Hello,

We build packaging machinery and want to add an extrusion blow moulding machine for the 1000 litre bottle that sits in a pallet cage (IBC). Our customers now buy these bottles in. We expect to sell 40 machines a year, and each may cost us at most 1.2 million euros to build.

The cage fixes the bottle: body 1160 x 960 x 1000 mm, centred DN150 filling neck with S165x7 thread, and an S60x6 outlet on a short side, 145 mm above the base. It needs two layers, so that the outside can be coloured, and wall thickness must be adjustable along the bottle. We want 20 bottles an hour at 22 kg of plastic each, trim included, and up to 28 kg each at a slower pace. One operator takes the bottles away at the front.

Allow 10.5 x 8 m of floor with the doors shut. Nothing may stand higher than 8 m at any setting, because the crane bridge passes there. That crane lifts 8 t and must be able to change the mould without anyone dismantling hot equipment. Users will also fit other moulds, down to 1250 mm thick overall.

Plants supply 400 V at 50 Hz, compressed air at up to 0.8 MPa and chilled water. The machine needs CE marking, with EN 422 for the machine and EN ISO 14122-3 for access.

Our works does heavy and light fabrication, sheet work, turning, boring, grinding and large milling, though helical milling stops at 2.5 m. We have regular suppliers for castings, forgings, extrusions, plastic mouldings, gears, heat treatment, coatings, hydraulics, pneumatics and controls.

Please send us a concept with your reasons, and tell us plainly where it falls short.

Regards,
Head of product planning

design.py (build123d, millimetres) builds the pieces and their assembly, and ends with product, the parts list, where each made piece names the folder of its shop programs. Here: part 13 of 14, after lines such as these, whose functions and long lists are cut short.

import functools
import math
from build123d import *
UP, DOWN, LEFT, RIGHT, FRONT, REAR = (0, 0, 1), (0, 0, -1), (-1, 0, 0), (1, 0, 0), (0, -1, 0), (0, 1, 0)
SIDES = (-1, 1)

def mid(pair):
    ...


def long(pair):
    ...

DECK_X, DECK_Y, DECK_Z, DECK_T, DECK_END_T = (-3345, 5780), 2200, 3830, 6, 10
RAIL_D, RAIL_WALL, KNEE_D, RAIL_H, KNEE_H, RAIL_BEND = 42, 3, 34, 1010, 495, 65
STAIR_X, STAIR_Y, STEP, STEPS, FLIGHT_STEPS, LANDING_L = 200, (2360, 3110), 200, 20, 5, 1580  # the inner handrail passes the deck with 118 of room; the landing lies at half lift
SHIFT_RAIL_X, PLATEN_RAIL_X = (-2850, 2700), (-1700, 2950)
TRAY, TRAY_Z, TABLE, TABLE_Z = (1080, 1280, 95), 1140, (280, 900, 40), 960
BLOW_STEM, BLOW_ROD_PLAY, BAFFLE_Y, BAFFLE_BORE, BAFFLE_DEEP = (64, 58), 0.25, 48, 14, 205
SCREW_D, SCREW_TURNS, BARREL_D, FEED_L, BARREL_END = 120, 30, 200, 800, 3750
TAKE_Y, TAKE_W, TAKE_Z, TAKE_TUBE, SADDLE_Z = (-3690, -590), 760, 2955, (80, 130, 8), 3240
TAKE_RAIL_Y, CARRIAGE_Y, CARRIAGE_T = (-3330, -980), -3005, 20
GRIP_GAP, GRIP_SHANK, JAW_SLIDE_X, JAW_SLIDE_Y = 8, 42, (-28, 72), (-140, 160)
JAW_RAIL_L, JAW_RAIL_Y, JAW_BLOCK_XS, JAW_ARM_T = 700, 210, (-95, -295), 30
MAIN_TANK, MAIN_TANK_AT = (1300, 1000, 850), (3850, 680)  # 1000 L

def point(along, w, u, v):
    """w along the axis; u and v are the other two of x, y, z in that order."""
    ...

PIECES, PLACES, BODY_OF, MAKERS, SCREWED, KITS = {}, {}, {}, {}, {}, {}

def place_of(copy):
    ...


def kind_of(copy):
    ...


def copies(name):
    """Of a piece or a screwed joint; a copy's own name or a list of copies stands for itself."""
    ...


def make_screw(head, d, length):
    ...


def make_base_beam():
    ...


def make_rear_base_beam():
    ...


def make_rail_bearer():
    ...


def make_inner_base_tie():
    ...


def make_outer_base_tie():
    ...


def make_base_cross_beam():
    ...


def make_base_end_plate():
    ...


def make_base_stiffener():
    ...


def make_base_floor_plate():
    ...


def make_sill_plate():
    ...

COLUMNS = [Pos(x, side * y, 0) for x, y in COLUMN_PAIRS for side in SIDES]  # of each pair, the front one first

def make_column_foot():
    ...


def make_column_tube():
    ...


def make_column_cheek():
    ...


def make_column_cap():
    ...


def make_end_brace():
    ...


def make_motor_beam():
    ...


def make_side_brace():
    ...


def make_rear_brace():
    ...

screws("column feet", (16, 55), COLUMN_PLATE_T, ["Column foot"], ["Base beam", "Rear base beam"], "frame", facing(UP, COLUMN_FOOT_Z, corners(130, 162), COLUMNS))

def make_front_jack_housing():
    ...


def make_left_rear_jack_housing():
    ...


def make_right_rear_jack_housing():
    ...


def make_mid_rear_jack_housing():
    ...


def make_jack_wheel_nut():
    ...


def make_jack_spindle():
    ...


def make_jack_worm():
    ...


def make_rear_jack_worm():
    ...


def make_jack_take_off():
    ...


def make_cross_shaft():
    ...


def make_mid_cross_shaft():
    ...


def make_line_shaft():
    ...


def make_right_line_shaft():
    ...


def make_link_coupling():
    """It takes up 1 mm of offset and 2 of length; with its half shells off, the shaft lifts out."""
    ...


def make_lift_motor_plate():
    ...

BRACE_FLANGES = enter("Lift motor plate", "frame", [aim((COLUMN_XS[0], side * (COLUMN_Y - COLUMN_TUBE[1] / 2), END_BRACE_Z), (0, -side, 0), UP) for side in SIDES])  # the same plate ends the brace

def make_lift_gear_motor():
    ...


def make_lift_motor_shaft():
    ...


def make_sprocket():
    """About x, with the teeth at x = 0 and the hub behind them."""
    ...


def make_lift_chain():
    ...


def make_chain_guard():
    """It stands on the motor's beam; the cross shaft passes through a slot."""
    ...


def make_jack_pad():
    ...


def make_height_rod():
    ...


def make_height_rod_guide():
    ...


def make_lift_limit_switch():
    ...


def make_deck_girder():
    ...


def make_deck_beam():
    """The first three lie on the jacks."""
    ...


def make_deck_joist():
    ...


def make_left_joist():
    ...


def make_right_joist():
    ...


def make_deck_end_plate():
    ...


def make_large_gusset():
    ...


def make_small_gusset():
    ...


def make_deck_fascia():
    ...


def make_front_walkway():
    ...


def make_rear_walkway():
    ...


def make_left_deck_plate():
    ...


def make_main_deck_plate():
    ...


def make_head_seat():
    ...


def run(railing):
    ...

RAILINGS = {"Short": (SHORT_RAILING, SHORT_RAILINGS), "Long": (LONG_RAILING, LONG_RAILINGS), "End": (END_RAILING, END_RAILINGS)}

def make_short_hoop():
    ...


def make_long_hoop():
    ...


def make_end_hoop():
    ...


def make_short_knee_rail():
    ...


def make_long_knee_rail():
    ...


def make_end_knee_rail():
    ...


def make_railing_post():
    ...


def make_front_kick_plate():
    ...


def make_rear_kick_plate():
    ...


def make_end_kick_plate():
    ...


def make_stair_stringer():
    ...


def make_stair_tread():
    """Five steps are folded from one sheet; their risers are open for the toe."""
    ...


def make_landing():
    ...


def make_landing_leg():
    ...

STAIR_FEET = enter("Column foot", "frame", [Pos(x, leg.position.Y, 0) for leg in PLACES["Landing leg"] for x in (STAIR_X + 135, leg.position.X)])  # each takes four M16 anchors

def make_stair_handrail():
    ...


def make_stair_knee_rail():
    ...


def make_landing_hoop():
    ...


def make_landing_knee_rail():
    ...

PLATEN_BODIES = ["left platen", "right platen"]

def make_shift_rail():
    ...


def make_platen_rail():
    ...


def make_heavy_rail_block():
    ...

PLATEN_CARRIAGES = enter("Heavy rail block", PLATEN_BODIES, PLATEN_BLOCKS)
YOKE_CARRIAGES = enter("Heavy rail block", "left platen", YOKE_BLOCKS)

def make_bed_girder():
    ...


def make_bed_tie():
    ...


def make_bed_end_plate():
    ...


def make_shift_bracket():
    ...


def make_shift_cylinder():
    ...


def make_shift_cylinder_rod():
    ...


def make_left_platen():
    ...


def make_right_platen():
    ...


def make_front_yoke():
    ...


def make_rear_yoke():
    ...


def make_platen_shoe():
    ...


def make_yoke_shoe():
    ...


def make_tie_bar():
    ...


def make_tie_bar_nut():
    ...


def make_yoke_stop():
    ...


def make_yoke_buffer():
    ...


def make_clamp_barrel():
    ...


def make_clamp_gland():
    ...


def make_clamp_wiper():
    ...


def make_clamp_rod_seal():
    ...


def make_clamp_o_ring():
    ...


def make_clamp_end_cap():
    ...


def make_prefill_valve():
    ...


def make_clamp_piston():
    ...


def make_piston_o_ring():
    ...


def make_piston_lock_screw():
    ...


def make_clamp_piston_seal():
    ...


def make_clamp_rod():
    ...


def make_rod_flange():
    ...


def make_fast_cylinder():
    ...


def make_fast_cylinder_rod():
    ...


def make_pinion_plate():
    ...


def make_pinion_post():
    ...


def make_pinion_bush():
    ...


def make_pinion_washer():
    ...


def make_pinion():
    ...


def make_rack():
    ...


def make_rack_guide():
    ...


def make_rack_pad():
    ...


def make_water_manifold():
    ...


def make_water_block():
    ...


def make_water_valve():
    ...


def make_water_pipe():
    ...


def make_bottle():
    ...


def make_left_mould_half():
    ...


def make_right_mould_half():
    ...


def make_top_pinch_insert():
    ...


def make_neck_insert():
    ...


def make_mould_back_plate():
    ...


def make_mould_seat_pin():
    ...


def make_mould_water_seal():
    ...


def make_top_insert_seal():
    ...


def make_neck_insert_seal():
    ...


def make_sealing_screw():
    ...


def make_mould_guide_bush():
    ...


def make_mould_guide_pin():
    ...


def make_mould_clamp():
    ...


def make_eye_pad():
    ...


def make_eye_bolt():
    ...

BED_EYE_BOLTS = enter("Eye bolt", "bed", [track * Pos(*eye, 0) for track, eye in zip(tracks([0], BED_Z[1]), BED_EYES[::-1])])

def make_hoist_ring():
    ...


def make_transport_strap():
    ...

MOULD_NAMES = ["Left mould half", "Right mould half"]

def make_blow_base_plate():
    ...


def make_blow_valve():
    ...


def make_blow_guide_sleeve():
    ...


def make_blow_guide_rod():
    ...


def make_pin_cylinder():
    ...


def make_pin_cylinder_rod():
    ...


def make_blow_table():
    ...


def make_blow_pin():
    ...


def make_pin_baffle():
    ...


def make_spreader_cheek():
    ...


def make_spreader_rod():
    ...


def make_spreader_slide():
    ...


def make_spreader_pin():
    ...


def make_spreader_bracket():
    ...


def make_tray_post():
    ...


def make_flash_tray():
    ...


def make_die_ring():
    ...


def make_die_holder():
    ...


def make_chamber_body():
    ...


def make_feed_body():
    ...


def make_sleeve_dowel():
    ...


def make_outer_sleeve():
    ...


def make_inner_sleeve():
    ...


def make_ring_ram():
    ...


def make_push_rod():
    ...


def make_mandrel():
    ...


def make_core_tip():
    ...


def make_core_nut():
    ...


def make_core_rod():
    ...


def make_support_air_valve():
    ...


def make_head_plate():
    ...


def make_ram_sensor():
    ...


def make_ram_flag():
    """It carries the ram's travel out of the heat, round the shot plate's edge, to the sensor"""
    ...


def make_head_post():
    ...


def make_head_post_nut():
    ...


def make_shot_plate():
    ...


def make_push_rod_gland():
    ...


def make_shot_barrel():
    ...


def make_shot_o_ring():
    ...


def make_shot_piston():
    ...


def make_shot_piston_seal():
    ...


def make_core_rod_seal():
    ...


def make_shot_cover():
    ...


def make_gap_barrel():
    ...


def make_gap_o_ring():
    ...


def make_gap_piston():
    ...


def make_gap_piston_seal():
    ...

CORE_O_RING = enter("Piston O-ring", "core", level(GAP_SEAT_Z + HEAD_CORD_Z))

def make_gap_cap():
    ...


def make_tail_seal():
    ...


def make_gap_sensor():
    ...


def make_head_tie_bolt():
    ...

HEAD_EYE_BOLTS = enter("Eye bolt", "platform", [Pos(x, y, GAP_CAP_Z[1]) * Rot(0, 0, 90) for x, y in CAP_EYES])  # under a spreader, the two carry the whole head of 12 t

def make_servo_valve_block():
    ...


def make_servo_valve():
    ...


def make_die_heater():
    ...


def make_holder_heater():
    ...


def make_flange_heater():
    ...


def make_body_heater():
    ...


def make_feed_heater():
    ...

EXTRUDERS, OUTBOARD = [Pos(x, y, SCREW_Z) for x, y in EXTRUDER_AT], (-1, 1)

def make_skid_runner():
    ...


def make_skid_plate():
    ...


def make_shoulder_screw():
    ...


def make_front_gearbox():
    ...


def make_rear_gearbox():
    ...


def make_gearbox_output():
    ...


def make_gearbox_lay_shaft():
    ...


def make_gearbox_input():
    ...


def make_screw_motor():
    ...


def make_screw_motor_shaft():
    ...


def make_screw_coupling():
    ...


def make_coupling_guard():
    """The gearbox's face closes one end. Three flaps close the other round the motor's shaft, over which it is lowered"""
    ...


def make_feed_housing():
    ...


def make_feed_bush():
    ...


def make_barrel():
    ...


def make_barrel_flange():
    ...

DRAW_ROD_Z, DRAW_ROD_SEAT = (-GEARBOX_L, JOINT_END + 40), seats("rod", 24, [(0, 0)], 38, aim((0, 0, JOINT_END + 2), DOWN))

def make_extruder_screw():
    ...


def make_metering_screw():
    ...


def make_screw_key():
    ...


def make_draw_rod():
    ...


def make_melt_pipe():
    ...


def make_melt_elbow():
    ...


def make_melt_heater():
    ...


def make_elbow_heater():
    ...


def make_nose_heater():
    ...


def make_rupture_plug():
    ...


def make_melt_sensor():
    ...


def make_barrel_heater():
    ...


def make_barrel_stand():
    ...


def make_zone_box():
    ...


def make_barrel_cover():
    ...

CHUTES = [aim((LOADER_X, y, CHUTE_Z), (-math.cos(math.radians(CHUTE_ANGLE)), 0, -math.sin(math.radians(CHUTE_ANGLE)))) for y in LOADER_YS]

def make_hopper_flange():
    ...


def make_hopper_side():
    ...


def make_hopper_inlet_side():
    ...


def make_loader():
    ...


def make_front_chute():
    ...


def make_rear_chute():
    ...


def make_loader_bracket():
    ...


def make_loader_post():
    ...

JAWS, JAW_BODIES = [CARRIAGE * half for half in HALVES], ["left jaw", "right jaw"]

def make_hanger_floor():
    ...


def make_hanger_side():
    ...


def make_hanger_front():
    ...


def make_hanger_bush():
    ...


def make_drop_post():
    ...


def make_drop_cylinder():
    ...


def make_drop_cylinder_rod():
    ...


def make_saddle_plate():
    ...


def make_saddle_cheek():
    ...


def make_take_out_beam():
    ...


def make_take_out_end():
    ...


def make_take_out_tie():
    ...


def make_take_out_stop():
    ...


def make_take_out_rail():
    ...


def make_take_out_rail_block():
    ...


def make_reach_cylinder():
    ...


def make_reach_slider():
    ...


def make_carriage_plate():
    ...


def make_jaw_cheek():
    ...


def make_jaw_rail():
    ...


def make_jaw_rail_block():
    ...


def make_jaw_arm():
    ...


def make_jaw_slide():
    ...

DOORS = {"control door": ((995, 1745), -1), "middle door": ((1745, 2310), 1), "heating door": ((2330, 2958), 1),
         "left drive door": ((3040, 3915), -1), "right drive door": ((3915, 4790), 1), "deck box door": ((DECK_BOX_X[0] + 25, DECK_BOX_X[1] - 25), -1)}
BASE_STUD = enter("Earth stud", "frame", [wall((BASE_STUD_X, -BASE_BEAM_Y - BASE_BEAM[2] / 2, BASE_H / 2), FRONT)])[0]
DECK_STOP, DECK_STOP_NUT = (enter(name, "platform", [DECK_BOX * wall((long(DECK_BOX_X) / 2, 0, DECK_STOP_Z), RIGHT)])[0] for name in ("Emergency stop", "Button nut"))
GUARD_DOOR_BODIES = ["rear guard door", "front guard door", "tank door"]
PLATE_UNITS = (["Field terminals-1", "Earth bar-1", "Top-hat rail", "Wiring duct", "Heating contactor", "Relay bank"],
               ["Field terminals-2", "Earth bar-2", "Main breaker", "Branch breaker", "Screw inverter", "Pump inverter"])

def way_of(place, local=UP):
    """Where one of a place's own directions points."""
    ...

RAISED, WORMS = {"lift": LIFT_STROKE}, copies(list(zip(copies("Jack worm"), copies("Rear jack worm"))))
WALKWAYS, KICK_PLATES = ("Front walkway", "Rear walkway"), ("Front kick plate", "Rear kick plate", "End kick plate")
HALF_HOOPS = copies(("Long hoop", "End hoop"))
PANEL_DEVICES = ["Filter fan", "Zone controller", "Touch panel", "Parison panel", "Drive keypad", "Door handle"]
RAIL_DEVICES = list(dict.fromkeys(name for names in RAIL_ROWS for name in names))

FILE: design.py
@functools.cache
def room_of(copy):
    return (place_of(copy) * MAKERS[kind_of(copy)]()).bounding_box()


def joins(table, how):
    def touch(a, b):
        return all(a0 <= b1 + 1 and b0 <= a1 + 1 for a0, a1, b0, b1 in zip(a.min, a.max, b.min, b.max))

    return [[a, b, how] for first, *others in table for a in copies(first) for b in copies(others) if BODY_OF[a] == BODY_OF[b] and touch(room_of(a), room_of(b))]


# ================================================================ Order of assembly

def put(way, travel, *names):
    """One step for each name."""
    return [{"put": copies(name), "from": list(way), "travel": travel} for name in names]


def led(name, *moves):
    """A step of several (way, travel) moves, from its place outward."""
    return [{"put": copies(name), "path": [[w * travel for w in way] for way, travel in moves]}]


def stretched(*names):
    return [{"put": copies(name), "in_place": "opened"} for name in names]


def each_way(travel, *names, local=UP):
    """Every copy comes along one of its own directions."""
    steps = []
    for name in names:
        ways = {}
        for copy in copies(name):
            ways.setdefault(tuple(way_of(place_of(copy), local)), []).append(copy)
        steps += [step for way, same in ways.items() for step in put(way, travel, same)]
    return steps


def screwed(*names):
    return [step for name in names for step in each_way(SCREWED[name]["length"] + SCREWED[name]["sink"] + 2, name)]


def screwed_singly(*names):
    return [step for name in names for step in each_way(SCREWED[name]["length"] + 2, *copies(name))]


def screwed_under(name):
    """Two rows of bolts under a flange or a motor, each slipped in from its side."""
    return [step for k, way in enumerate((FRONT, REAR)) for step in led(copies(name)[k::2], (UP, SCREWED[name]["length"] + 2), (way, 110))]


def from_sides(along, travel, *names, middle=0):
    """Every copy comes from the side of the middle on which it stands."""
    axis = point(along, 1, 0, 0)
    return [step for name in names for side in SIDES for step in put(axis * side, travel, [copy for copy in copies(name) if side * (place_of(copy).position.dot(axis) - middle) > 0])]


def run_on(names, end, way):
    """Carriages are run on over the rail's end, the farthest first."""
    runs = {}
    for copy in copies(names):
        runs.setdefault(round(end * sum(way) - place_of(copy).position.dot(Vector(way))) + 105, []).append(copy)
    return [step for travel in sorted(runs, reverse=True) for step in put(way, travel, runs[travel])]


def group(name, first, *steps):
    return [{"group": name, "steps": [{"put": copies(first)}, *steps]}]


def half(name, k):
    """The copies on the first or second of two like units."""
    both = copies(name)
    return both[k * len(both) // 2:(k + 1) * len(both) // 2]


def of_body(body, *names):
    return [copy for copy in copies(names) if BODY_OF[copy] == body]


BASE_ORDER = [
    {"put": ["Rail bearer-1"]}, *put(REAR, 200, "Inner base tie", "Rail bearer-2"), *from_sides("y", 200, "Outer base tie"), *put(FRONT, 300, "Base beam", BASE_STUD), *put(REAR, 300, "Base cross beam", "Rear base beam"),
    *from_sides("x", 100, "Base end plate"), *from_sides("y", 250, "Base stiffener"), *put(UP, 100, "Base floor plate", "Sill plate", "Shift bracket", "Yoke stop", "Shift rail"), *put(RIGHT, 50, "Yoke buffer"),
    *run_on(of_body("bed", "Heavy rail block"), SHIFT_RAIL_X[1], RIGHT),
]
BED_ORDER = [
    *group("bed", "Bed girder-1", *put(REAR, 200, "Bed tie", "Bed girder-2"), *from_sides("x", 100, "Bed end plate"), *put(UP, 100, "Pinion plate", "Rack guide", "Blow base plate", "Tray post", BED_EYE_BOLTS), *each_way(20, "Rack pad")), *put(UP, 300, "@bed"),
    *screwed_under("bed blocks"),
    *put(RIGHT, 200, ("Shift cylinder", "Shift cylinder rod")), *put(UP, 100, "Platen rail", "Pinion post", "Blow guide sleeve", ("Pin cylinder", "Pin cylinder rod"), "Air valve terminal-1", "Blow valve"),
    *group("blow table", "Blow table", *put(UP, 100, "Spreader bracket", "Spreader cheek"), *each_way(20, (half("Air cylinder", 0), half("Air cylinder rod", 0))),
           *(step for k, way in enumerate((FRONT, REAR)) for step in led(half("Spreader slide", k), (way, 40), (UP, 100))), *put(UP, 100, "Spreader pin", "Blow pin"), *put(UP, BAFFLE_DEEP + 5, "Pin baffle"), *put(DOWN, 50, "Blow guide rod"),
           *screwed("blow pin", "blow rods"), *each_way(TABLE[1], "Spreader rod", local=DOWN), *screwed("spreader rods")),
    *put(UP, 500, "@blow table", "Flash tray"), *screwed("tray"),
    *run_on(half(PLATEN_CARRIAGES, 0), PLATEN_RAIL_X[0], LEFT), *run_on((half(PLATEN_CARRIAGES, 1), YOKE_CARRIAGES), PLATEN_RAIL_X[1], RIGHT),
    *put(UP, 100, "Platen shoe", "Yoke shoe"), *screwed("platen blocks", "yoke blocks"),
]
CLAMP_ORDER = [
    *group("right platen", "Right platen", *put(DOWN, 100, "Rack-2", half("racks", 1))), *group("rear yoke", "Rear yoke", *put(DOWN, 100, "Rack-1", half("racks", 0))),
    *put(UP, 700, "Left platen", "@right platen"), *put(LEFT, 100, "Front yoke"), *screwed("platen toes", "front yoke"), *put(RIGHT, 100, "Rod flange"), *screwed("rod flange"), *each_way(60, "Mould seat pin"),
    *(step for k, body in enumerate(PLATEN_BODIES) for step in (
        *group(f"{body} water", half("Water manifold", k), *put(UP, 100, half("Water supply pipe", k), half("Water return pipe", k)), *put(DOWN, 100, half("Water block", k))), *put(UP, 1500, f"@{body} water"))),
    *screwed("manifolds", "water blocks"), *put(FRONT, 30, "Water valve"),
    *put(RIGHT, 450, "Tie bar"), *led("@rear yoke", (RIGHT, 480), (UP, 2200)), *each_way(150, "Tie bar nut"),
    *group("pinion", "Pinion", *put(UP, 60, "Pinion bush")), *put(UP, 100, "@pinion", "Pinion washer"), *screwed_singly("yoke toes", "pinion washer"),
    *group("gland", "Clamp gland", *stretched("Clamp wiper", "Clamp rod seal", "Clamp O-ring-1")), *group("end cap", "Clamp end cap", *stretched("Clamp O-ring-2"), *put(RIGHT, 250, "Prefill valve")),
    *put(RIGHT, 1800, "Clamp rod"), *put(RIGHT, 600, "@gland"), *stretched("Piston O-ring-1"), *put(RIGHT, 200, "Clamp piston"), *each_way(120, "Piston lock screw"), *stretched("Clamp piston seal"),
    *put(RIGHT, 600, "Clamp barrel", "@end cap"), *screwed_singly("clamp barrel"), *screwed("clamp end cap"), *put(RIGHT, 1900, ("Fast cylinder", "Fast cylinder rod")),
]
MOULD_ORDER = [
    *(step for k, (name, inward, outward) in enumerate(zip(MOULD_NAMES, (RIGHT, LEFT), (LEFT, RIGHT))) for step in group(
        name.lower(), name, *put(inward, 150, *(half(part, k) for part in ("Top insert seal", "Neck insert seal", "Top pinch insert", "Neck insert", "mould inserts"))), *put(outward, 110, *(half(part, k) for part in ("Mould water seal", "Mould back plate", "mould backs", "mould lands"))),
        *put(inward, 100, ("Mould guide bush", "Mould guide pin")[k]),
        *put(UP, 80, half("Eye pad", k), half("eye pads", k), of_body(PLATEN_BODIES[k], "Eye bolt")), *each_way(50, half("Hoist ring", k)))),
    *group("mould", "@right mould half", *put(LEFT, 100, "@left mould half"), *put(FRONT, 50, "Transport strap"), *screwed("strap")),
    *put(UP, 1600, "@mould"), *from_sides("y", 200, "Mould clamp"), *screwed("mould clamps"),
]
POWER_PACK_ORDER = [
    *put(UP, 300, "Service header", of_body("frame", "Accumulator block")),
    *put(UP, 100, ("Pump motor", "Pump motor shaft")), *group("pump bracket", "Pump bracket", *put(LEFT, 50, "Pump guard")),
    *put(RIGHT, 250, "@pump bracket", "Pump coupling", ("Pump", "Pump shaft")),  # the bracket is lined up with the motor's shaft, then welded
]
TANK_ORDER = [
    *group("valve block", "Valve block", *each_way(100, "Oil valve", "Safety valve", "Pressure sensor")),
    *group("main tank", "Main tank shell", *put(UP, 900, "Main tank baffle"), *from_sides("x", 50, "Main tank end", middle=MAIN_TANK_AT[0]), *each_way(320, "Clean-out cover", "Suction valve"), *put(UP, 750, "Main tank lid", "Prefill standpipe"),
           *put(UP, 420, "Return filter", "Breather-2", "Main oil cooler", "@valve block"), *screwed("valve block")),
    *led("@main tank", (UP, 20), (REAR, 1500)),
]
JACK_CASES = [own for k, which in enumerate(("Left", "Right", "Mid"), 1) for own in ([f"Front jack housing-{k}"], [f"{which} rear jack housing-1", f"Jack take-off-{k}"])]
JACK_UNITS = [[*own, f"Jack wheel nut-{k}", f"Jack spindle-{k}", worm] for k, (own, worm) in enumerate(zip(JACK_CASES, WORMS), 1)]
LINK_COUPLINGS = copies("Link coupling")
COLUMN_ORDER = [
    *put(UP, 100, copies("Column foot")[:len(COLUMNS)]), *screwed("column feet"), *put(UP, 300, "Column tube", "Column cheek"),
    *put(REAR, 50, "Accumulator collar"), *put(UP, 1200, "Shot accumulator"), *each_way(50, *BRACE_FLANGES), *put(UP, 700, "End brace", "Motor beam", "Side brace", "Rear brace"),
    *put(UP, 100, "Column cap", "Lift motor plate-1", ("Lift gear motor", "Lift motor shaft")), *put(REAR, 120, "Sprocket-1"), *each_way(130, half("sprockets", 0)),
    *put(UP, 800, "Chain guard"), *screwed("chain guard"),
    *group("driven shaft", "Cross shaft-2", *put(REAR, 400, "Sprocket-2"), *each_way(130, half("sprockets", 1))),
    *(step for k, (which, shaft) in enumerate((("left", "Cross shaft-1"), ("right", "@driven shaft"), ("mid", "Mid cross shaft"))) for step in group(
        f"{which} jacks", shaft, *put(FRONT, 100, LINK_COUPLINGS[2 * k], JACK_UNITS[2 * k]), *put(REAR, 100, LINK_COUPLINGS[2 * k + 1], JACK_UNITS[2 * k + 1]))),
    *group("lift", "@mid jacks", *put(LEFT, 100, LINK_COUPLINGS[7], "Line shaft", LINK_COUPLINGS[6], "@left jacks"), *put(RIGHT, 100, LINK_COUPLINGS[8], "Right line shaft", LINK_COUPLINGS[9], "@right jacks")), *put(UP, 500, "@lift"),
    *stretched("Lift chain"), *put(UP, 50, "Jack pad"), *screwed("jack tops"), *put(DOWN, 1000, "Height rod"), *put(DOWN, 600, "Height rod guide"), *each_way(30, "Lift limit switch"),
]
DECK_ORDER = [
    *group("deck", "Deck girder-1", *put(REAR, 100, "Deck beam", "Deck girder-2"), *put(UP, 300, "Deck joist", "Left joist", "Right joist", "Large gusset", "Small gusset"),
           *from_sides("x", 50, "Deck end plate"), *put(FRONT, 100, "Hanger floor", "Hanger side"), *from_sides("y", 100, "Deck fascia"), *put(FRONT, 50, "Hanger front"),
           *put(UP, 50, WALKWAYS, "Left deck plate", "Main deck plate", "Head seat", "Skid runner", "Barrel stand"), *put(RIGHT, 50, "Loader bracket")),
    *put(UP, 300, "@deck"), *each_way(60, *(copies("jack pads")[k::6] for k in range(6))),
]
HEAD_ORDER = [
    *group("head top", "Head plate", *put(DOWN, 50, "Mandrel"), *screwed("mandrel"), *each_way(50, "Zone box-3")),
    *group("shot barrel", "Shot barrel", *stretched("Shot O-ring-1")),
    *group("shot cylinder", "Shot plate", *stretched("Core rod seal-1"), *put(UP, 50, "@shot barrel"), *screwed("shot barrel"), *put(DOWN, 100, "Push rod gland", "Head post")),
    *group("shot piston", "Shot piston", *stretched("Shot piston seal", "Core rod seal-2")), *group("shot cover", "Shot cover", *stretched("Shot O-ring-2", "Core rod seal-3")),
    *group("core rod", "Core rod", *stretched(CORE_O_RING)), *group("gap barrel", "Gap barrel", *stretched("Gap O-ring")),
    *group("gap piston", "Gap piston", *stretched("Gap piston seal")), *group("gap cap", "Gap cap", *stretched("Tail seal")),
    *group("head body", "Chamber body", *put(DOWN, 600, "Body heater"), *screwed("band stops"), *put(DOWN, 100, "Die holder"), *screwed("die holder"), *put(UP, 100, "Feed body", "Sleeve dowel-1"), *screwed("feed body"),
           *put(UP, 800, "Feed heater", "Outer sleeve", "Sleeve dowel-2", "Inner sleeve"), *put(UP, 1550, "Ring ram"), *put(UP, 450, "Push rod"), *put(UP, 2400, "@head top"), *screwed("head plate"),
           *put(UP, 800, "@shot cylinder"), *put(DOWN, 85, *copies("Head post nut")), *put(REAR, 20, "Ram flag"), *screwed("ram flag"), *put(UP, 50, "Ram sensor"), *put(UP, 850, "@shot piston"), *screwed("shot piston"),
           *put(DOWN, 400, "Die ring"), *screwed("die ring"), *each_way(130, "die centring"), *put(DOWN, 600, "Flange heater", "Holder heater", "Die heater", "Core tip"),
           *put(UP, 550, "@shot cover"), *put(UP, 3500, "@core rod"), *put(DOWN, 150, "Core nut"), *put(UP, 550, "@gap barrel", "@gap piston", "@gap cap"), *screwed("gap cap"), *each_way(50, "Support air valve"),
           *put(UP, 150, HEAD_EYE_BOLTS, "Gap sensor", "Servo valve block", "Servo valve"), *screwed("servo block")),
    *put(UP, 1400, "@head body"), *screwed_singly("head seat"),
]
EXTRUDER_ORDER = [
    *(step for k, name in enumerate(("Melt elbow", "Melt pipe")) for step in group(name.lower(), name, *put(UP, 100, half("Melt heater", k), *["Elbow heater"][k:]), *each_way(100, half("Melt sensor", k), half("Rupture plug", k)))),
    *put(RIGHT, 100, "@melt pipe"), *put(FRONT, 100, "@melt elbow"), *screwed_singly("head inlets"),
    *(step for k, which in enumerate(("Front", "Rear")) for step in group(
        f"{which.lower()} extruder", (f"{which} gearbox", *(half(part, k) for part in ("Gearbox output", "Gearbox lay shaft", "Gearbox input"))),
        *group(f"{which.lower()} screw", half("Extruder screw", k), *each_way(30, half("Screw key", k), local=RIGHT), *put(LEFT, 120, half("Metering screw", k))),
        *group(f"{which.lower()} feed", half("Feed housing", k), *put(LEFT, FEED_L, half("Feed bush", k))), *put(LEFT, 500, f"@{which.lower()} screw", half("Screw coupling", k)), *put(RIGHT, long(DRAW_ROD_Z) + 5, half("Draw rod", k)),
        *put(LEFT, BARREL_END, f"@{which.lower()} feed"), *(step for lowest_first, way in (((2, 1, 0), REAR), ((3, 4, 5), FRONT)) for n in lowest_first for step in led(half("feed housings", k)[n], (LEFT, 92), (way, 100), (UP, 700))),
        *put(LEFT, BARREL_END, half("Barrel", k)), *put(LEFT, 82, half("barrels", k)),
        *put(LEFT, 3000, half("Barrel heater", k), half("Nose heater", k)), *put(LEFT, 100, half("Barrel flange", k)))),
    *put(UP, 100, "Skid plate", "Shoulder screw"), *screwed("barrel rests"), *put(UP, 700, "@front extruder", "@rear extruder"),
    *(step for k, side in enumerate(OUTBOARD) for under in [half("barrel noses", k)[2:4]] for step in (
        *led(under, (RIGHT, 82), (DOWN, 150), ((0, side, 0), 400)), *put(RIGHT, 82, *(screw for screw in half("barrel noses", k) if screw not in under)))),
    *each_way(20, "Zone box-1", "Zone box-2"),
    *put(LEFT, 150, ("Screw motor", "Screw motor shaft")), *screwed_under("screw motors"), *put(UP, 500, "Coupling guard", "Barrel cover", "Hopper flange"),
    *screwed("coupling guards", "barrel covers", "hoppers"), *put(UP, 800, *copies(("Hopper side", "Hopper inlet side"))),
    *group("front loader", "Loader-1", *each_way(100, "Front chute")), *group("rear loader", "Loader-2", *each_way(100, "Rear chute"), *put(DOWN, 200, "Loader post")), *put(way_of(CHUTES[0], DOWN), 500, "@front loader"), *led("@rear loader", (UP, 80), (RIGHT, 300)),
]
TAKE_OUT_ORDER = [
    *put(DOWN, 350, "Hanger bush", ("Drop cylinder", "Drop cylinder rod")), *put(UP, 650, "Drop post"),
    *(step for k, jaw in enumerate(JAW_BODIES) for step in group(jaw, half("Jaw slide", k), *put((FRONT, REAR)[k], 50, half("Jaw arm", k)))),
    *group("carriage", "Carriage plate", *put(DOWN, 50, "Jaw cheek", "Jaw rail"), *run_on("Jaw rail block", JAW_RAIL_L / 2, RIGHT)), *group("hood", "Hood", *put(FRONT, 50, "Hood front"), *put(REAR, 50, "Hood back")),
    *group("take-out", "Take-out beam-1", *put(RIGHT, 50, "Take-out tie", "Take-out beam-2"), *from_sides("y", 50, "Take-out end", middle=mid(TAKE_Y)), *from_sides("x", 50, "Saddle cheek"), *put(UP, 50, "Saddle plate"), *put(DOWN, 350, "Air valve terminal-2"),
           *put(DOWN, 50, "Take-out rail"), *run_on("Take-out rail block", TAKE_RAIL_Y[0], FRONT), *put(DOWN, 150, "Take-out stop", ("Reach cylinder", "Reach slider")),
           *put(DOWN, 350, "@carriage"), *screwed("carriage", "reach slider"),
           *(step for k, way in enumerate((LEFT, RIGHT)) for step in led((f"Air cylinder-{k + 3}", f"Air cylinder rod-{k + 3}"), (way, 20), (DOWN, 200))),
           *(step for jaw, way in zip(JAW_BODIES, (LEFT, RIGHT)) for step in led(f"@{jaw}", (way, 26), (DOWN, 300))),  # the piston rod is screwed into the slide
           *put(REAR, long(JAW_SLIDE_Y) + 20, "Gripper bar"), *screwed("jaw blocks", "gripper bars"), *put(DOWN, 350, "@hood"), *screwed("hood")),
    *led("@take-out", (DOWN, 30), (FRONT, 2500)), *(step for k, way in enumerate((RIGHT, LEFT)) for step in led(half("drop posts", k), (DOWN, 57), (way, 100), (DOWN, 700))),
]
DECK_FITTINGS_ORDER = [
    *group("servo station", "Servo tank floor", *put(UP, 50, *copies("Servo tank shell")), *each_way(50, "Cooler pad"), *put(LEFT, 50, "Accumulator clamp-1"), *put(UP, 50, "Servo tank lid")),
    *put(UP, 300, "Accumulator block-1", "Shot valve block", "@servo station"), *each_way(100, *copies("Level gauge"), "Servo oil cooler", "Shot valve", "Shot safety valve"),
    *put(UP, 300, ("Servo pump unit", "Servo pump rotor")),
    *put(UP, 450, "Servo filter", "Breather-1", "Accumulator-1", "Deck box plate-1", "Deck box shell"), *put(RIGHT, 60, DECK_STOP), *put(LEFT, 60, DECK_STOP_NUT),
    *put(FRONT, 300, "Field terminals-3", "Deck box front"), *put(UP, 100, "Deck box plate-2", "Railing post"),
    *(step for kind, (railing, _) in RAILINGS.items() for step in each_way(run(railing), f"{kind} knee rail", local=RIGHT)), *put(UP, RAIL_H + 50, "Short hoop"),
    *(step for hoop_half, way in zip(HALF_HOOPS, (FRONT, FRONT, FRONT, REAR, FRONT, REAR, REAR, REAR)) for step in led(hoop_half, (UP, RAIL_H + 50), (way, DECK_Y + 300))),
    *put(UP, 100, *KICK_PLATES),
    *group("stair", "Stair stringer-1", *put(REAR, 50, *copies("Stair tread"), "Stair stringer-2"), *put(RIGHT, 50, "Landing"), *put(DOWN, 150, "Landing leg"), *from_sides("y", 100, "Stair handrail", middle=mid(STAIR_Y)),
           *put(DOWN, 600, "Stair knee rail"), *put(DOWN, 50, STAIR_FEET),
           *(step for k in (1, 2, 3) for step in (*group(f"landing rail {k}", f"Landing hoop-{k}", *put(DOWN, 600, f"Landing knee rail-{k}")), *put(UP, 100, f"@landing rail {k}")))),
    *put(REAR, 300, "@stair"),
]


def door_order(door, kind):
    devices = [of_body(door, name) for name in [*PANEL_DEVICES, "Screen glass", "Phase lamp", "Push button", "Emergency stop", "Earth stud"]]
    leaves = of_body(door, f"{kind} hinge door leaf")
    sheet = next(copy for copy, body in BODY_OF.items() if body == door and kind_of(copy).endswith("door"))
    return [*group(door, sheet, *each_way(120, *filter(None, devices), leaves + [leaf.replace("door leaf", "pin leaf") for leaf in leaves]), *each_way(60, of_body(door, "Button nut"), local=DOWN)),
            *put(way_of(place_of(sheet)), 150, f"@{door}")]


GUARD_ORDER = [
    *put(FRONT, 100, "Front guard rail-1"), *put(REAR, 100, "Rear guard rail-1"), *put(RIGHT, 100, "End guard rail-3"), *put(LEFT, 100, "End guard rail-1"), *each_way(300, "Bay guard rail", "Guard post"),
    *put(UP, 100, "Front guard rail-2", "Rear guard rail-2", "End guard rail-4", "End guard rail-2"),
    *each_way(100, "Curtain strip", "Light curtain", *copies("Door interlock"), "Guard panel", "Bay guard panel", "Guard end panel"), *screwed("guard panels", "pump panel"),
    *(step for door in GUARD_DOOR_BODIES for step in door_order(door, "Guard")), *put(UP, 50, "Air service unit", "Safety scanner"),
]
CABINET_ORDER = [
    *group("busbars", "Busbar support-1", *put(RIGHT, 50, "Busbar", "Busbar support-2")),
    *(step for kind, units, more in zip(("Control", "Drive"), PLATE_UNITS, ([*RAIL_DEVICES, "Valve driver"], ["@busbars", "Busbar shroud"])) for step in group(
        f"{kind.lower()} cabinet", f"{kind} plinth", *put(UP, 50, f"{kind} shell"), *put(FRONT, 600, f"{kind} mounting plate", *units, *more, f"{kind} front"), *put(UP, 50, f"{kind} roof"))),
    *put(FRONT, 600, "@control cabinet", "@drive cabinet"), *stretched("Wall grommet", "Entry grommet"), *led("Supply gland plate", (UP, 250), (FRONT, 500)), *put(LEFT, 50, "Tower bracket"), *put(DOWN, 50, "Light tower"),
    *each_way(300, "Main switch handle", "Cabinet fan"), *put(UP, 50, "Carrier shoe", "Cable carrier"), *(step for door in reversed(DOORS) for step in door_order(door, "Cabinet")),
]


if __name__ == "__main__":
    assembly = Compound(children=[
        *[place * make_base_beam() for place in PLACES["Base beam"]],  # Base beam
        *[place * make_rear_base_beam() for place in PLACES["Rear base beam"]],  # Rear base beam
        *[place * make_rail_bearer() for place in PLACES["Rail bearer"]],  # Rail bearer
        *[place * make_inner_base_tie() for place in PLACES["Inner base tie"]],  # Inner base tie
        *[place * make_outer_base_tie() for place in PLACES["Outer base tie"]],  # Outer base tie
        *[place * make_base_cross_beam() for place in PLACES["Base cross beam"]],  # Base cross beam
        *[place * make_base_end_plate() for place in PLACES["Base end plate"]],  # Base end plate
        *[place * make_base_stiffener() for place in PLACES["Base stiffener"]],  # Base stiffener
        *[place * make_base_floor_plate() for place in PLACES["Base floor plate"]],  # Base floor plate
        *[place * make_sill_plate() for place in PLACES["Sill plate"]],  # Sill plate
        *[place * make_column_foot() for place in PLACES["Column foot"]],  # Column foot
        *[place * make_column_tube() for place in PLACES["Column tube"]],  # Column tube
        *[place * make_column_cheek() for place in PLACES["Column cheek"]],  # Column cheek
        *[place * make_column_cap() for place in PLACES["Column cap"]],  # Column cap
        *[place * make_end_brace() for place in PLACES["End brace"]],  # End brace
        *[place * make_motor_beam() for place in PLACES["Motor beam"]],  # Motor beam
        *[place * make_side_brace() for place in PLACES["Side brace"]],  # Side brace
        *[place * make_rear_brace() for place in PLACES["Rear brace"]],  # Rear brace
        *[place * make_screw("ISO4762", 16, 55) for place in PLACES["Cap screw M16x55"]],  # Cap screw M16x55
        *[place * make_front_jack_housing() for place in PLACES["Front jack housing"]],  # Front jack housing
        *[place * make_left_rear_jack_housing() for place in PLACES["Left rear jack housing"]],  # Left rear jack housing
        *[place * make_right_rear_jack_housing() for place in PLACES["Right rear jack housing"]],  # Right rear jack housing
        *[place * make_mid_rear_jack_housing() for place in PLACES["Mid rear jack housing"]],  # Mid rear jack housing
        *[place * make_jack_wheel_nut() for place in PLACES["Jack wheel nut"]],  # Jack wheel nut
        *[place * make_jack_spindle() for place in PLACES["Jack spindle"]],  # Jack spindle
        *[place * make_jack_worm() for place in PLACES["Jack worm"]],  # Jack worm
        *[place * make_rear_jack_worm() for place in PLACES["Rear jack worm"]],  # Rear jack worm
        *[place * make_jack_take_off() for place in PLACES["Jack take-off"]],  # Jack take-off
        *[place * make_cross_shaft() for place in PLACES["Cross shaft"]],  # Cross shaft
        *[place * make_mid_cross_shaft() for place in PLACES["Mid cross shaft"]],  # Mid cross shaft
        *[place * make_line_shaft() for place in PLACES["Line shaft"]],  # Line shaft
        *[place * make_right_line_shaft() for place in PLACES["Right line shaft"]],  # Right line shaft
        *[place * make_link_coupling() for place in PLACES["Link coupling"]],  # Link coupling
        *[place * make_lift_motor_plate() for place in PLACES["Lift motor plate"]],  # Lift motor plate
        *[place * make_lift_gear_motor() for place in PLACES["Lift gear motor"]],  # Lift gear motor
        *[place * make_lift_motor_shaft() for place in PLACES["Lift motor shaft"]],  # Lift motor shaft
        *[place * make_sprocket() for place in PLACES["Sprocket"]],  # Sprocket
        *[place * make_screw("ISO4762", 20, 80) for place in PLACES["Cap screw M20x80"]],  # Cap screw M20x80
        *[place * make_lift_chain() for place in PLACES["Lift chain"]],  # Lift chain
        *[place * make_chain_guard() for place in PLACES["Chain guard"]],  # Chain guard
        *[place * make_screw("ISO7380", 8, 16) for place in PLACES["Button screw M8x16"]],  # Button screw M8x16
        *[place * make_jack_pad() for place in PLACES["Jack pad"]],  # Jack pad
        *[place * make_height_rod() for place in PLACES["Height rod"]],  # Height rod
        *[place * make_height_rod_guide() for place in PLACES["Height rod guide"]],  # Height rod guide
        *[place * make_lift_limit_switch() for place in PLACES["Lift limit switch"]],  # Lift limit switch
        *[place * make_deck_girder() for place in PLACES["Deck girder"]],  # Deck girder
        *[place * make_deck_beam() for place in PLACES["Deck beam"]],  # Deck beam
        *[place * make_deck_joist() for place in PLACES["Deck joist"]],  # Deck joist
        *[place * make_left_joist() for place in PLACES["Left joist"]],  # Left joist
        *[place * make_right_joist() for place in PLACES["Right joist"]],  # Right joist
        *[place * make_deck_end_plate() for place in PLACES["Deck end plate"]],  # Deck end plate
        *[place * make_large_gusset() for place in PLACES["Large gusset"]],  # Large gusset
        *[place * make_small_gusset() for place in PLACES["Small gusset"]],  # Small gusset
        *[place * make_deck_fascia() for place in PLACES["Deck fascia"]],  # Deck fascia
        *[place * make_front_walkway() for place in PLACES["Front walkway"]],  # Front walkway
        *[place * make_rear_walkway() for place in PLACES["Rear walkway"]],  # Rear walkway
        *[place * make_left_deck_plate() for place in PLACES["Left deck plate"]],  # Left deck plate
        *[place * make_main_deck_plate() for place in PLACES["Main deck plate"]],  # Main deck plate
        *[place * make_head_seat() for place in PLACES["Head seat"]],  # Head seat
        *[place * make_screw("ISO4762", 12, 45) for place in PLACES["Cap screw M12x45"]],  # Cap screw M12x45
        *[place * make_short_hoop() for place in PLACES["Short hoop"]],  # Short hoop
        *[place * make_long_hoop() for place in PLACES["Long hoop"]],  # Long hoop
        *[place * make_end_hoop() for place in PLACES["End hoop"]],  # End hoop
        *[place * make_short_knee_rail() for place in PLACES["Short knee rail"]],  # Short knee rail
        *[place * make_long_knee_rail() for place in PLACES["Long knee rail"]],  # Long knee rail
        *[place * make_end_knee_rail() for place in PLACES["End knee rail"]],  # End knee rail
        *[place * make_railing_post() for place in PLACES["Railing post"]],  # Railing post
        *[place * make_front_kick_plate() for place in PLACES["Front kick plate"]],  # Front kick plate
        *[place * make_rear_kick_plate() for place in PLACES["Rear kick plate"]],  # Rear kick plate
        *[place * make_end_kick_plate() for place in PLACES["End kick plate"]],  # End kick plate
        *[place * make_stair_stringer() for place in PLACES["Stair stringer"]],  # Stair stringer
        *[place * make_stair_tread() for place in PLACES["Stair tread"]],  # Stair tread
        *[place * make_landing() for place in PLACES["Landing"]],  # Landing
        *[place * make_landing_leg() for place in PLACES["Landing leg"]],  # Landing leg
        *[place * make_stair_handrail() for place in PLACES["Stair handrail"]],  # Stair handrail
        *[place * make_stair_knee_rail() for place in PLACES["Stair knee rail"]],  # Stair knee rail
        *[place * make_landing_hoop() for place in PLACES["Landing hoop"]],  # Landing hoop
        *[place * make_landing_knee_rail() for place in PLACES["Landing knee rail"]],  # Landing knee rail
        *[place * make_shift_rail() for place in PLACES["Shift rail"]],  # Shift rail
        *[place * make_platen_rail() for place in PLACES["Platen rail"]],  # Platen rail
        *[place * make_heavy_rail_block() for place in PLACES["Heavy rail block"]],  # Heavy rail block
        *[place * make_bed_girder() for place in PLACES["Bed girder"]],  # Bed girder
        *[place * make_bed_tie() for place in PLACES["Bed tie"]],  # Bed tie
        *[place * make_bed_end_plate() for place in PLACES["Bed end plate"]],  # Bed end plate
        *[place * make_shift_bracket() for place in PLACES["Shift bracket"]],  # Shift bracket
        *[place * make_shift_cylinder() for place in PLACES["Shift cylinder"]],  # Shift cylinder
        *[place * make_shift_cylinder_rod() for place in PLACES["Shift cylinder rod"]],  # Shift cylinder rod
        *[place * make_screw("ISO4017", 16, 55) for place in PLACES["Hex bolt M16x55"]],  # Hex bolt M16x55
        *[place * make_left_platen() for place in PLACES["Left platen"]],  # Left platen
        *[place * make_right_platen() for place in PLACES["Right platen"]],  # Right platen
        *[place * make_front_yoke() for place in PLACES["Front yoke"]],  # Front yoke
        *[place * make_rear_yoke() for place in PLACES["Rear yoke"]],  # Rear yoke
        *[place * make_platen_shoe() for place in PLACES["Platen shoe"]],  # Platen shoe
        *[place * make_yoke_shoe() for place in PLACES["Yoke shoe"]],  # Yoke shoe
        *[place * make_tie_bar() for place in PLACES["Tie bar"]],  # Tie bar
        *[place * make_tie_bar_nut() for place in PLACES["Tie bar nut"]],  # Tie bar nut
        *[place * make_yoke_stop() for place in PLACES["Yoke stop"]],  # Yoke stop
        *[place * make_yoke_buffer() for place in PLACES["Yoke buffer"]],  # Yoke buffer
        *[place * make_screw("ISO4762", 30, 160) for place in PLACES["Cap screw M30x160"]],  # Cap screw M30x160
        *[place * make_clamp_barrel() for place in PLACES["Clamp barrel"]],  # Clamp barrel
        *[place * make_clamp_gland() for place in PLACES["Clamp gland"]],  # Clamp gland
        *[place * make_clamp_wiper() for place in PLACES["Clamp wiper"]],  # Clamp wiper
        *[place * make_clamp_rod_seal() for place in PLACES["Clamp rod seal"]],  # Clamp rod seal
        *[place * make_clamp_o_ring() for place in PLACES["Clamp O-ring"]],  # Clamp O-ring
        *[place * make_clamp_end_cap() for place in PLACES["Clamp end cap"]],  # Clamp end cap
        *[place * make_prefill_valve() for place in PLACES["Prefill valve"]],  # Prefill valve
        *[place * make_clamp_piston() for place in PLACES["Clamp piston"]],  # Clamp piston
        *[place * make_piston_o_ring() for place in PLACES["Piston O-ring"]],  # Piston O-ring
        *[place * make_piston_lock_screw() for place in PLACES["Piston lock screw"]],  # Piston lock screw
        *[place * make_clamp_piston_seal() for place in PLACES["Clamp piston seal"]],  # Clamp piston seal
        *[place * make_clamp_rod() for place in PLACES["Clamp rod"]],  # Clamp rod
        *[place * make_rod_flange() for place in PLACES["Rod flange"]],  # Rod flange
        *[place * make_fast_cylinder() for place in PLACES["Fast cylinder"]],  # Fast cylinder
        *[place * make_fast_cylinder_rod() for place in PLACES["Fast cylinder rod"]],  # Fast cylinder rod
        *[place * make_screw("ISO4762", 24, 110) for place in PLACES["Cap screw M24x110"]],  # Cap screw M24x110
        *[place * make_screw("ISO4762", 36, 140) for place in PLACES["Cap screw M36x140"]],  # Cap screw M36x140
        *[place * make_pinion_plate() for place in PLACES["Pinion plate"]],  # Pinion plate
        *[place * make_pinion_post() for place in PLACES["Pinion post"]],  # Pinion post
        *[place * make_pinion_bush() for place in PLACES["Pinion bush"]],  # Pinion bush
        *[place * make_pinion_washer() for place in PLACES["Pinion washer"]],  # Pinion washer
        *[place * make_pinion() for place in PLACES["Pinion"]],  # Pinion
        *[place * make_rack() for place in PLACES["Rack"]],  # Rack
        *[place * make_rack_guide() for place in PLACES["Rack guide"]],  # Rack guide
        *[place * make_rack_pad() for place in PLACES["Rack pad"]],  # Rack pad
        *[place * make_water_manifold() for place in PLACES["Water manifold"]],  # Water manifold
        *[place * make_water_block() for place in PLACES["Water block"]],  # Water block
        *[place * make_water_valve() for place in PLACES["Water valve"]],  # Water valve
        *[place * make_water_pipe() for place in PLACES["Water supply pipe"]],  # Water supply pipe
        *[place * make_water_pipe() for place in PLACES["Water return pipe"]],  # Water return pipe
        *[place * make_screw("ISO4762", 12, 100) for place in PLACES["Cap screw M12x100"]],  # Cap screw M12x100
        *[place * make_bottle() for place in PLACES["Bottle"]],  # Bottle
        *[place * make_left_mould_half() for place in PLACES["Left mould half"]],  # Left mould half
        *[place * make_right_mould_half() for place in PLACES["Right mould half"]],  # Right mould half
        *[place * make_top_pinch_insert() for place in PLACES["Top pinch insert"]],  # Top pinch insert
        *[place * make_neck_insert() for place in PLACES["Neck insert"]],  # Neck insert
        *[place * make_mould_back_plate() for place in PLACES["Mould back plate"]],  # Mould back plate
        *[place * make_mould_seat_pin() for place in PLACES["Mould seat pin"]],  # Mould seat pin
        *[place * make_mould_water_seal() for place in PLACES["Mould water seal"]],  # Mould water seal
        *[place * make_top_insert_seal() for place in PLACES["Top insert seal"]],  # Top insert seal
        *[place * make_neck_insert_seal() for place in PLACES["Neck insert seal"]],  # Neck insert seal
        *[place * make_sealing_screw() for place in PLACES["Sealing screw"]],  # Sealing screw
        *[place * make_mould_guide_bush() for place in PLACES["Mould guide bush"]],  # Mould guide bush
        *[place * make_mould_guide_pin() for place in PLACES["Mould guide pin"]],  # Mould guide pin
        *[place * make_mould_clamp() for place in PLACES["Mould clamp"]],  # Mould clamp
        *[place * make_eye_pad() for place in PLACES["Eye pad"]],  # Eye pad
        *[place * make_eye_bolt() for place in PLACES["Eye bolt"]],  # Eye bolt
        *[place * make_hoist_ring() for place in PLACES["Hoist ring"]],  # Hoist ring
        *[place * make_transport_strap() for place in PLACES["Transport strap"]],  # Transport strap
        *[place * make_screw("ISO4017", 24, 150) for place in PLACES["Hex bolt M24x150"]],  # Hex bolt M24x150
        *[place * make_blow_base_plate() for place in PLACES["Blow base plate"]],  # Blow base plate
        *[place * make_blow_valve() for place in PLACES["Blow valve"]],  # Blow valve
        *[place * make_blow_guide_sleeve() for place in PLACES["Blow guide sleeve"]],  # Blow guide sleeve
        *[place * make_blow_guide_rod() for place in PLACES["Blow guide rod"]],  # Blow guide rod
        *[place * make_pin_cylinder() for place in PLACES["Pin cylinder"]],  # Pin cylinder
        *[place * make_pin_cylinder_rod() for place in PLACES["Pin cylinder rod"]],  # Pin cylinder rod
        *[place * make_blow_table() for place in PLACES["Blow table"]],  # Blow table
        *[place * make_blow_pin() for place in PLACES["Blow pin"]],  # Blow pin
        *[place * make_pin_baffle() for place in PLACES["Pin baffle"]],  # Pin baffle
        *[place * make_spreader_cheek() for place in PLACES["Spreader cheek"]],  # Spreader cheek
        *[place * make_spreader_rod() for place in PLACES["Spreader rod"]],  # Spreader rod
        *[place * make_spreader_slide() for place in PLACES["Spreader slide"]],  # Spreader slide
        *[place * make_spreader_pin() for place in PLACES["Spreader pin"]],  # Spreader pin
        *[place * make_spreader_bracket() for place in PLACES["Spreader bracket"]],  # Spreader bracket
        *[place * make_screw("ISO4762", 8, 25) for place in PLACES["Cap screw M8x25"]],  # Cap screw M8x25
        *[place * make_tray_post() for place in PLACES["Tray post"]],  # Tray post
        *[place * make_flash_tray() for place in PLACES["Flash tray"]],  # Flash tray
        *[place * make_die_ring() for place in PLACES["Die ring"]],  # Die ring
        *[place * make_die_holder() for place in PLACES["Die holder"]],  # Die holder
        *[place * make_chamber_body() for place in PLACES["Chamber body"]],  # Chamber body
        *[place * make_feed_body() for place in PLACES["Feed body"]],  # Feed body
        *[place * make_sleeve_dowel() for place in PLACES["Sleeve dowel"]],  # Sleeve dowel
        *[place * make_outer_sleeve() for place in PLACES["Outer sleeve"]],  # Outer sleeve

        *[place * make_inner_sleeve() for place in PLACES["Inner sleeve"]],  # Inner sleeve
        *[place * make_ring_ram() for place in PLACES["Ring ram"]],  # Ring ram
        *[place * make_push_rod() for place in PLACES["Push rod"]],  # Push rod
        *[place * make_mandrel() for place in PLACES["Mandrel"]],  # Mandrel
        *[place * make_core_tip() for place in PLACES["Core tip"]],  # Core tip
        *[place * make_core_nut() for place in PLACES["Core nut"]],  # Core nut
        *[place * make_core_rod() for place in PLACES["Core rod"]],  # Core rod
        *[place * make_support_air_valve() for place in PLACES["Support air valve"]],  # Support air valve
        *[place * make_head_plate() for place in PLACES["Head plate"]],  # Head plate
        *[place * make_ram_sensor() for place in PLACES["Ram sensor"]],  # Ram sensor
        *[place * make_ram_flag() for place in PLACES["Ram flag"]],  # Ram flag
        *[place * make_head_post() for place in PLACES["Head post"]],  # Head post
        *[place * make_head_post_nut() for place in PLACES["Head post nut"]],  # Head post nut
        *[place * make_shot_plate() for place in PLACES["Shot plate"]],  # Shot plate
        *[place * make_push_rod_gland() for place in PLACES["Push rod gland"]],  # Push rod gland
        *[place * make_shot_barrel() for place in PLACES["Shot barrel"]],  # Shot barrel
        *[place * make_shot_o_ring() for place in PLACES["Shot O-ring"]],  # Shot O-ring
        *[place * make_shot_piston() for place in PLACES["Shot piston"]],  # Shot piston
        *[place * make_shot_piston_seal() for place in PLACES["Shot piston seal"]],  # Shot piston seal
        *[place * make_core_rod_seal() for place in PLACES["Core rod seal"]],  # Core rod seal
        *[place * make_shot_cover() for place in PLACES["Shot cover"]],  # Shot cover
        *[place * make_gap_barrel() for place in PLACES["Gap barrel"]],  # Gap barrel
        *[place * make_gap_o_ring() for place in PLACES["Gap O-ring"]],  # Gap O-ring
        *[place * make_gap_piston() for place in PLACES["Gap piston"]],  # Gap piston
        *[place * make_gap_piston_seal() for place in PLACES["Gap piston seal"]],  # Gap piston seal
        *[place * make_gap_cap() for place in PLACES["Gap cap"]],  # Gap cap
        *[place * make_tail_seal() for place in PLACES["Tail seal"]],  # Tail seal
        *[place * make_gap_sensor() for place in PLACES["Gap sensor"]],  # Gap sensor
        *[place * make_head_tie_bolt() for place in PLACES["Head tie bolt"]],  # Head tie bolt
        *[place * make_servo_valve_block() for place in PLACES["Servo valve block"]],  # Servo valve block
        *[place * make_servo_valve() for place in PLACES["Servo valve"]],  # Servo valve
        *[place * make_die_heater() for place in PLACES["Die heater"]],  # Die heater
        *[place * make_holder_heater() for place in PLACES["Holder heater"]],  # Holder heater
        *[place * make_flange_heater() for place in PLACES["Flange heater"]],  # Flange heater
        *[place * make_body_heater() for place in PLACES["Body heater"]],  # Body heater
        *[place * make_feed_heater() for place in PLACES["Feed heater"]],  # Feed heater
        *[place * make_screw("ISO4762", 10, 35) for place in PLACES["Cap screw M10x35"]],  # Cap screw M10x35
        *[place * make_skid_runner() for place in PLACES["Skid runner"]],  # Skid runner
        *[place * make_skid_plate() for place in PLACES["Skid plate"]],  # Skid plate
        *[place * make_shoulder_screw() for place in PLACES["Shoulder screw"]],  # Shoulder screw
        *[place * make_front_gearbox() for place in PLACES["Front gearbox"]],  # Front gearbox
        *[place * make_rear_gearbox() for place in PLACES["Rear gearbox"]],  # Rear gearbox
        *[place * make_gearbox_output() for place in PLACES["Gearbox output"]],  # Gearbox output
        *[place * make_gearbox_lay_shaft() for place in PLACES["Gearbox lay shaft"]],  # Gearbox lay shaft
        *[place * make_gearbox_input() for place in PLACES["Gearbox input"]],  # Gearbox input
        *[place * make_screw_motor() for place in PLACES["Screw motor"]],  # Screw motor
        *[place * make_screw_motor_shaft() for place in PLACES["Screw motor shaft"]],  # Screw motor shaft
        *[place * make_screw_coupling() for place in PLACES["Screw coupling"]],  # Screw coupling
        *[place * make_coupling_guard() for place in PLACES["Coupling guard"]],  # Coupling guard
        *[place * make_feed_housing() for place in PLACES["Feed housing"]],  # Feed housing
        *[place * make_feed_bush() for place in PLACES["Feed bush"]],  # Feed bush
        *[place * make_barrel() for place in PLACES["Barrel"]],  # Barrel
        *[place * make_barrel_flange() for place in PLACES["Barrel flange"]],  # Barrel flange
        *[place * make_extruder_screw() for place in PLACES["Extruder screw"]],  # Extruder screw
        *[place * make_metering_screw() for place in PLACES["Metering screw"]],  # Metering screw
        *[place * make_screw_key() for place in PLACES["Screw key"]],  # Screw key
        *[place * make_draw_rod() for place in PLACES["Draw rod"]],  # Draw rod
        *[place * make_melt_pipe() for place in PLACES["Melt pipe"]],  # Melt pipe
        *[place * make_melt_elbow() for place in PLACES["Melt elbow"]],  # Melt elbow
        *[place * make_melt_heater() for place in PLACES["Melt heater"]],  # Melt heater
        *[place * make_elbow_heater() for place in PLACES["Elbow heater"]],  # Elbow heater
        *[place * make_nose_heater() for place in PLACES["Nose heater"]],  # Nose heater
        *[place * make_rupture_plug() for place in PLACES["Rupture plug"]],  # Rupture plug
        *[place * make_melt_sensor() for place in PLACES["Melt sensor"]],  # Melt sensor
        *[place * make_barrel_heater() for place in PLACES["Barrel heater"]],  # Barrel heater
        *[place * make_barrel_stand() for place in PLACES["Barrel stand"]],  # Barrel stand
        *[place * make_zone_box() for place in PLACES["Zone box"]],  # Zone box
        *[place * make_barrel_cover() for place in PLACES["Barrel cover"]],  # Barrel cover
        *[place * make_hopper_flange() for place in PLACES["Hopper flange"]],  # Hopper flange
        *[place * make_hopper_side() for place in PLACES["Hopper side"]],  # Hopper side
        *[place * make_hopper_inlet_side() for place in PLACES["Hopper inlet side"]],  # Hopper inlet side
        *[place * make_loader() for place in PLACES["Loader"]],  # Loader
        *[place * make_front_chute() for place in PLACES["Front chute"]],  # Front chute
        *[place * make_rear_chute() for place in PLACES["Rear chute"]],  # Rear chute
        *[place * make_loader_bracket() for place in PLACES["Loader bracket"]],  # Loader bracket
        *[place * make_loader_post() for place in PLACES["Loader post"]],  # Loader post
        *[place * make_screw("ISO4017", 24, 80) for place in PLACES["Hex bolt M24x80"]],  # Hex bolt M24x80
        *[place * make_hanger_floor() for place in PLACES["Hanger floor"]],  # Hanger floor
        *[place * make_hanger_side() for place in PLACES["Hanger side"]],  # Hanger side
        *[place * make_hanger_front() for place in PLACES["Hanger front"]],  # Hanger front
        *[place * make_hanger_bush() for place in PLACES["Hanger bush"]],  # Hanger bush
        *[place * make_drop_post() for place in PLACES["Drop post"]],  # Drop post
        *[place * make_drop_cylinder() for place in PLACES["Drop cylinder"]],  # Drop cylinder
        *[place * make_drop_cylinder_rod() for place in PLACES["Drop cylinder rod"]],  # Drop cylinder rod
        *[place * make_saddle_plate() for place in PLACES["Saddle plate"]],  # Saddle plate
        *[place * make_saddle_cheek() for place in PLACES["Saddle cheek"]],  # Saddle cheek
        *[place * make_take_out_beam() for place in PLACES["Take-out beam"]],  # Take-out beam
        *[place * make_take_out_end() for place in PLACES["Take-out end"]],  # Take-out end
        *[place * make_take_out_tie() for place in PLACES["Take-out tie"]],  # Take-out tie
        *[place * make_take_out_stop() for place in PLACES["Take-out stop"]],  # Take-out stop
        *[place * make_take_out_rail() for place in PLACES["Take-out rail"]],  # Take-out rail
        *[place * make_take_out_rail_block() for place in PLACES["Take-out rail block"]],  # Take-out rail block
        *[place * make_reach_cylinder() for place in PLACES["Reach cylinder"]],  # Reach cylinder
        *[place * make_reach_slider() for place in PLACES["Reach slider"]],  # Reach slider
        *[place * make_carriage_plate() for place in PLACES["Carriage plate"]],  # Carriage plate
        *[place * make_jaw_cheek() for place in PLACES["Jaw cheek"]],  # Jaw cheek
        *[place * make_jaw_rail() for place in PLACES["Jaw rail"]],  # Jaw rail
        *[place * make_jaw_rail_block() for place in PLACES["Jaw rail block"]],  # Jaw rail block
        *[place * make_jaw_arm() for place in PLACES["Jaw arm"]],  # Jaw arm
        *[place * make_jaw_slide() for place in PLACES["Jaw slide"]],  # Jaw slide
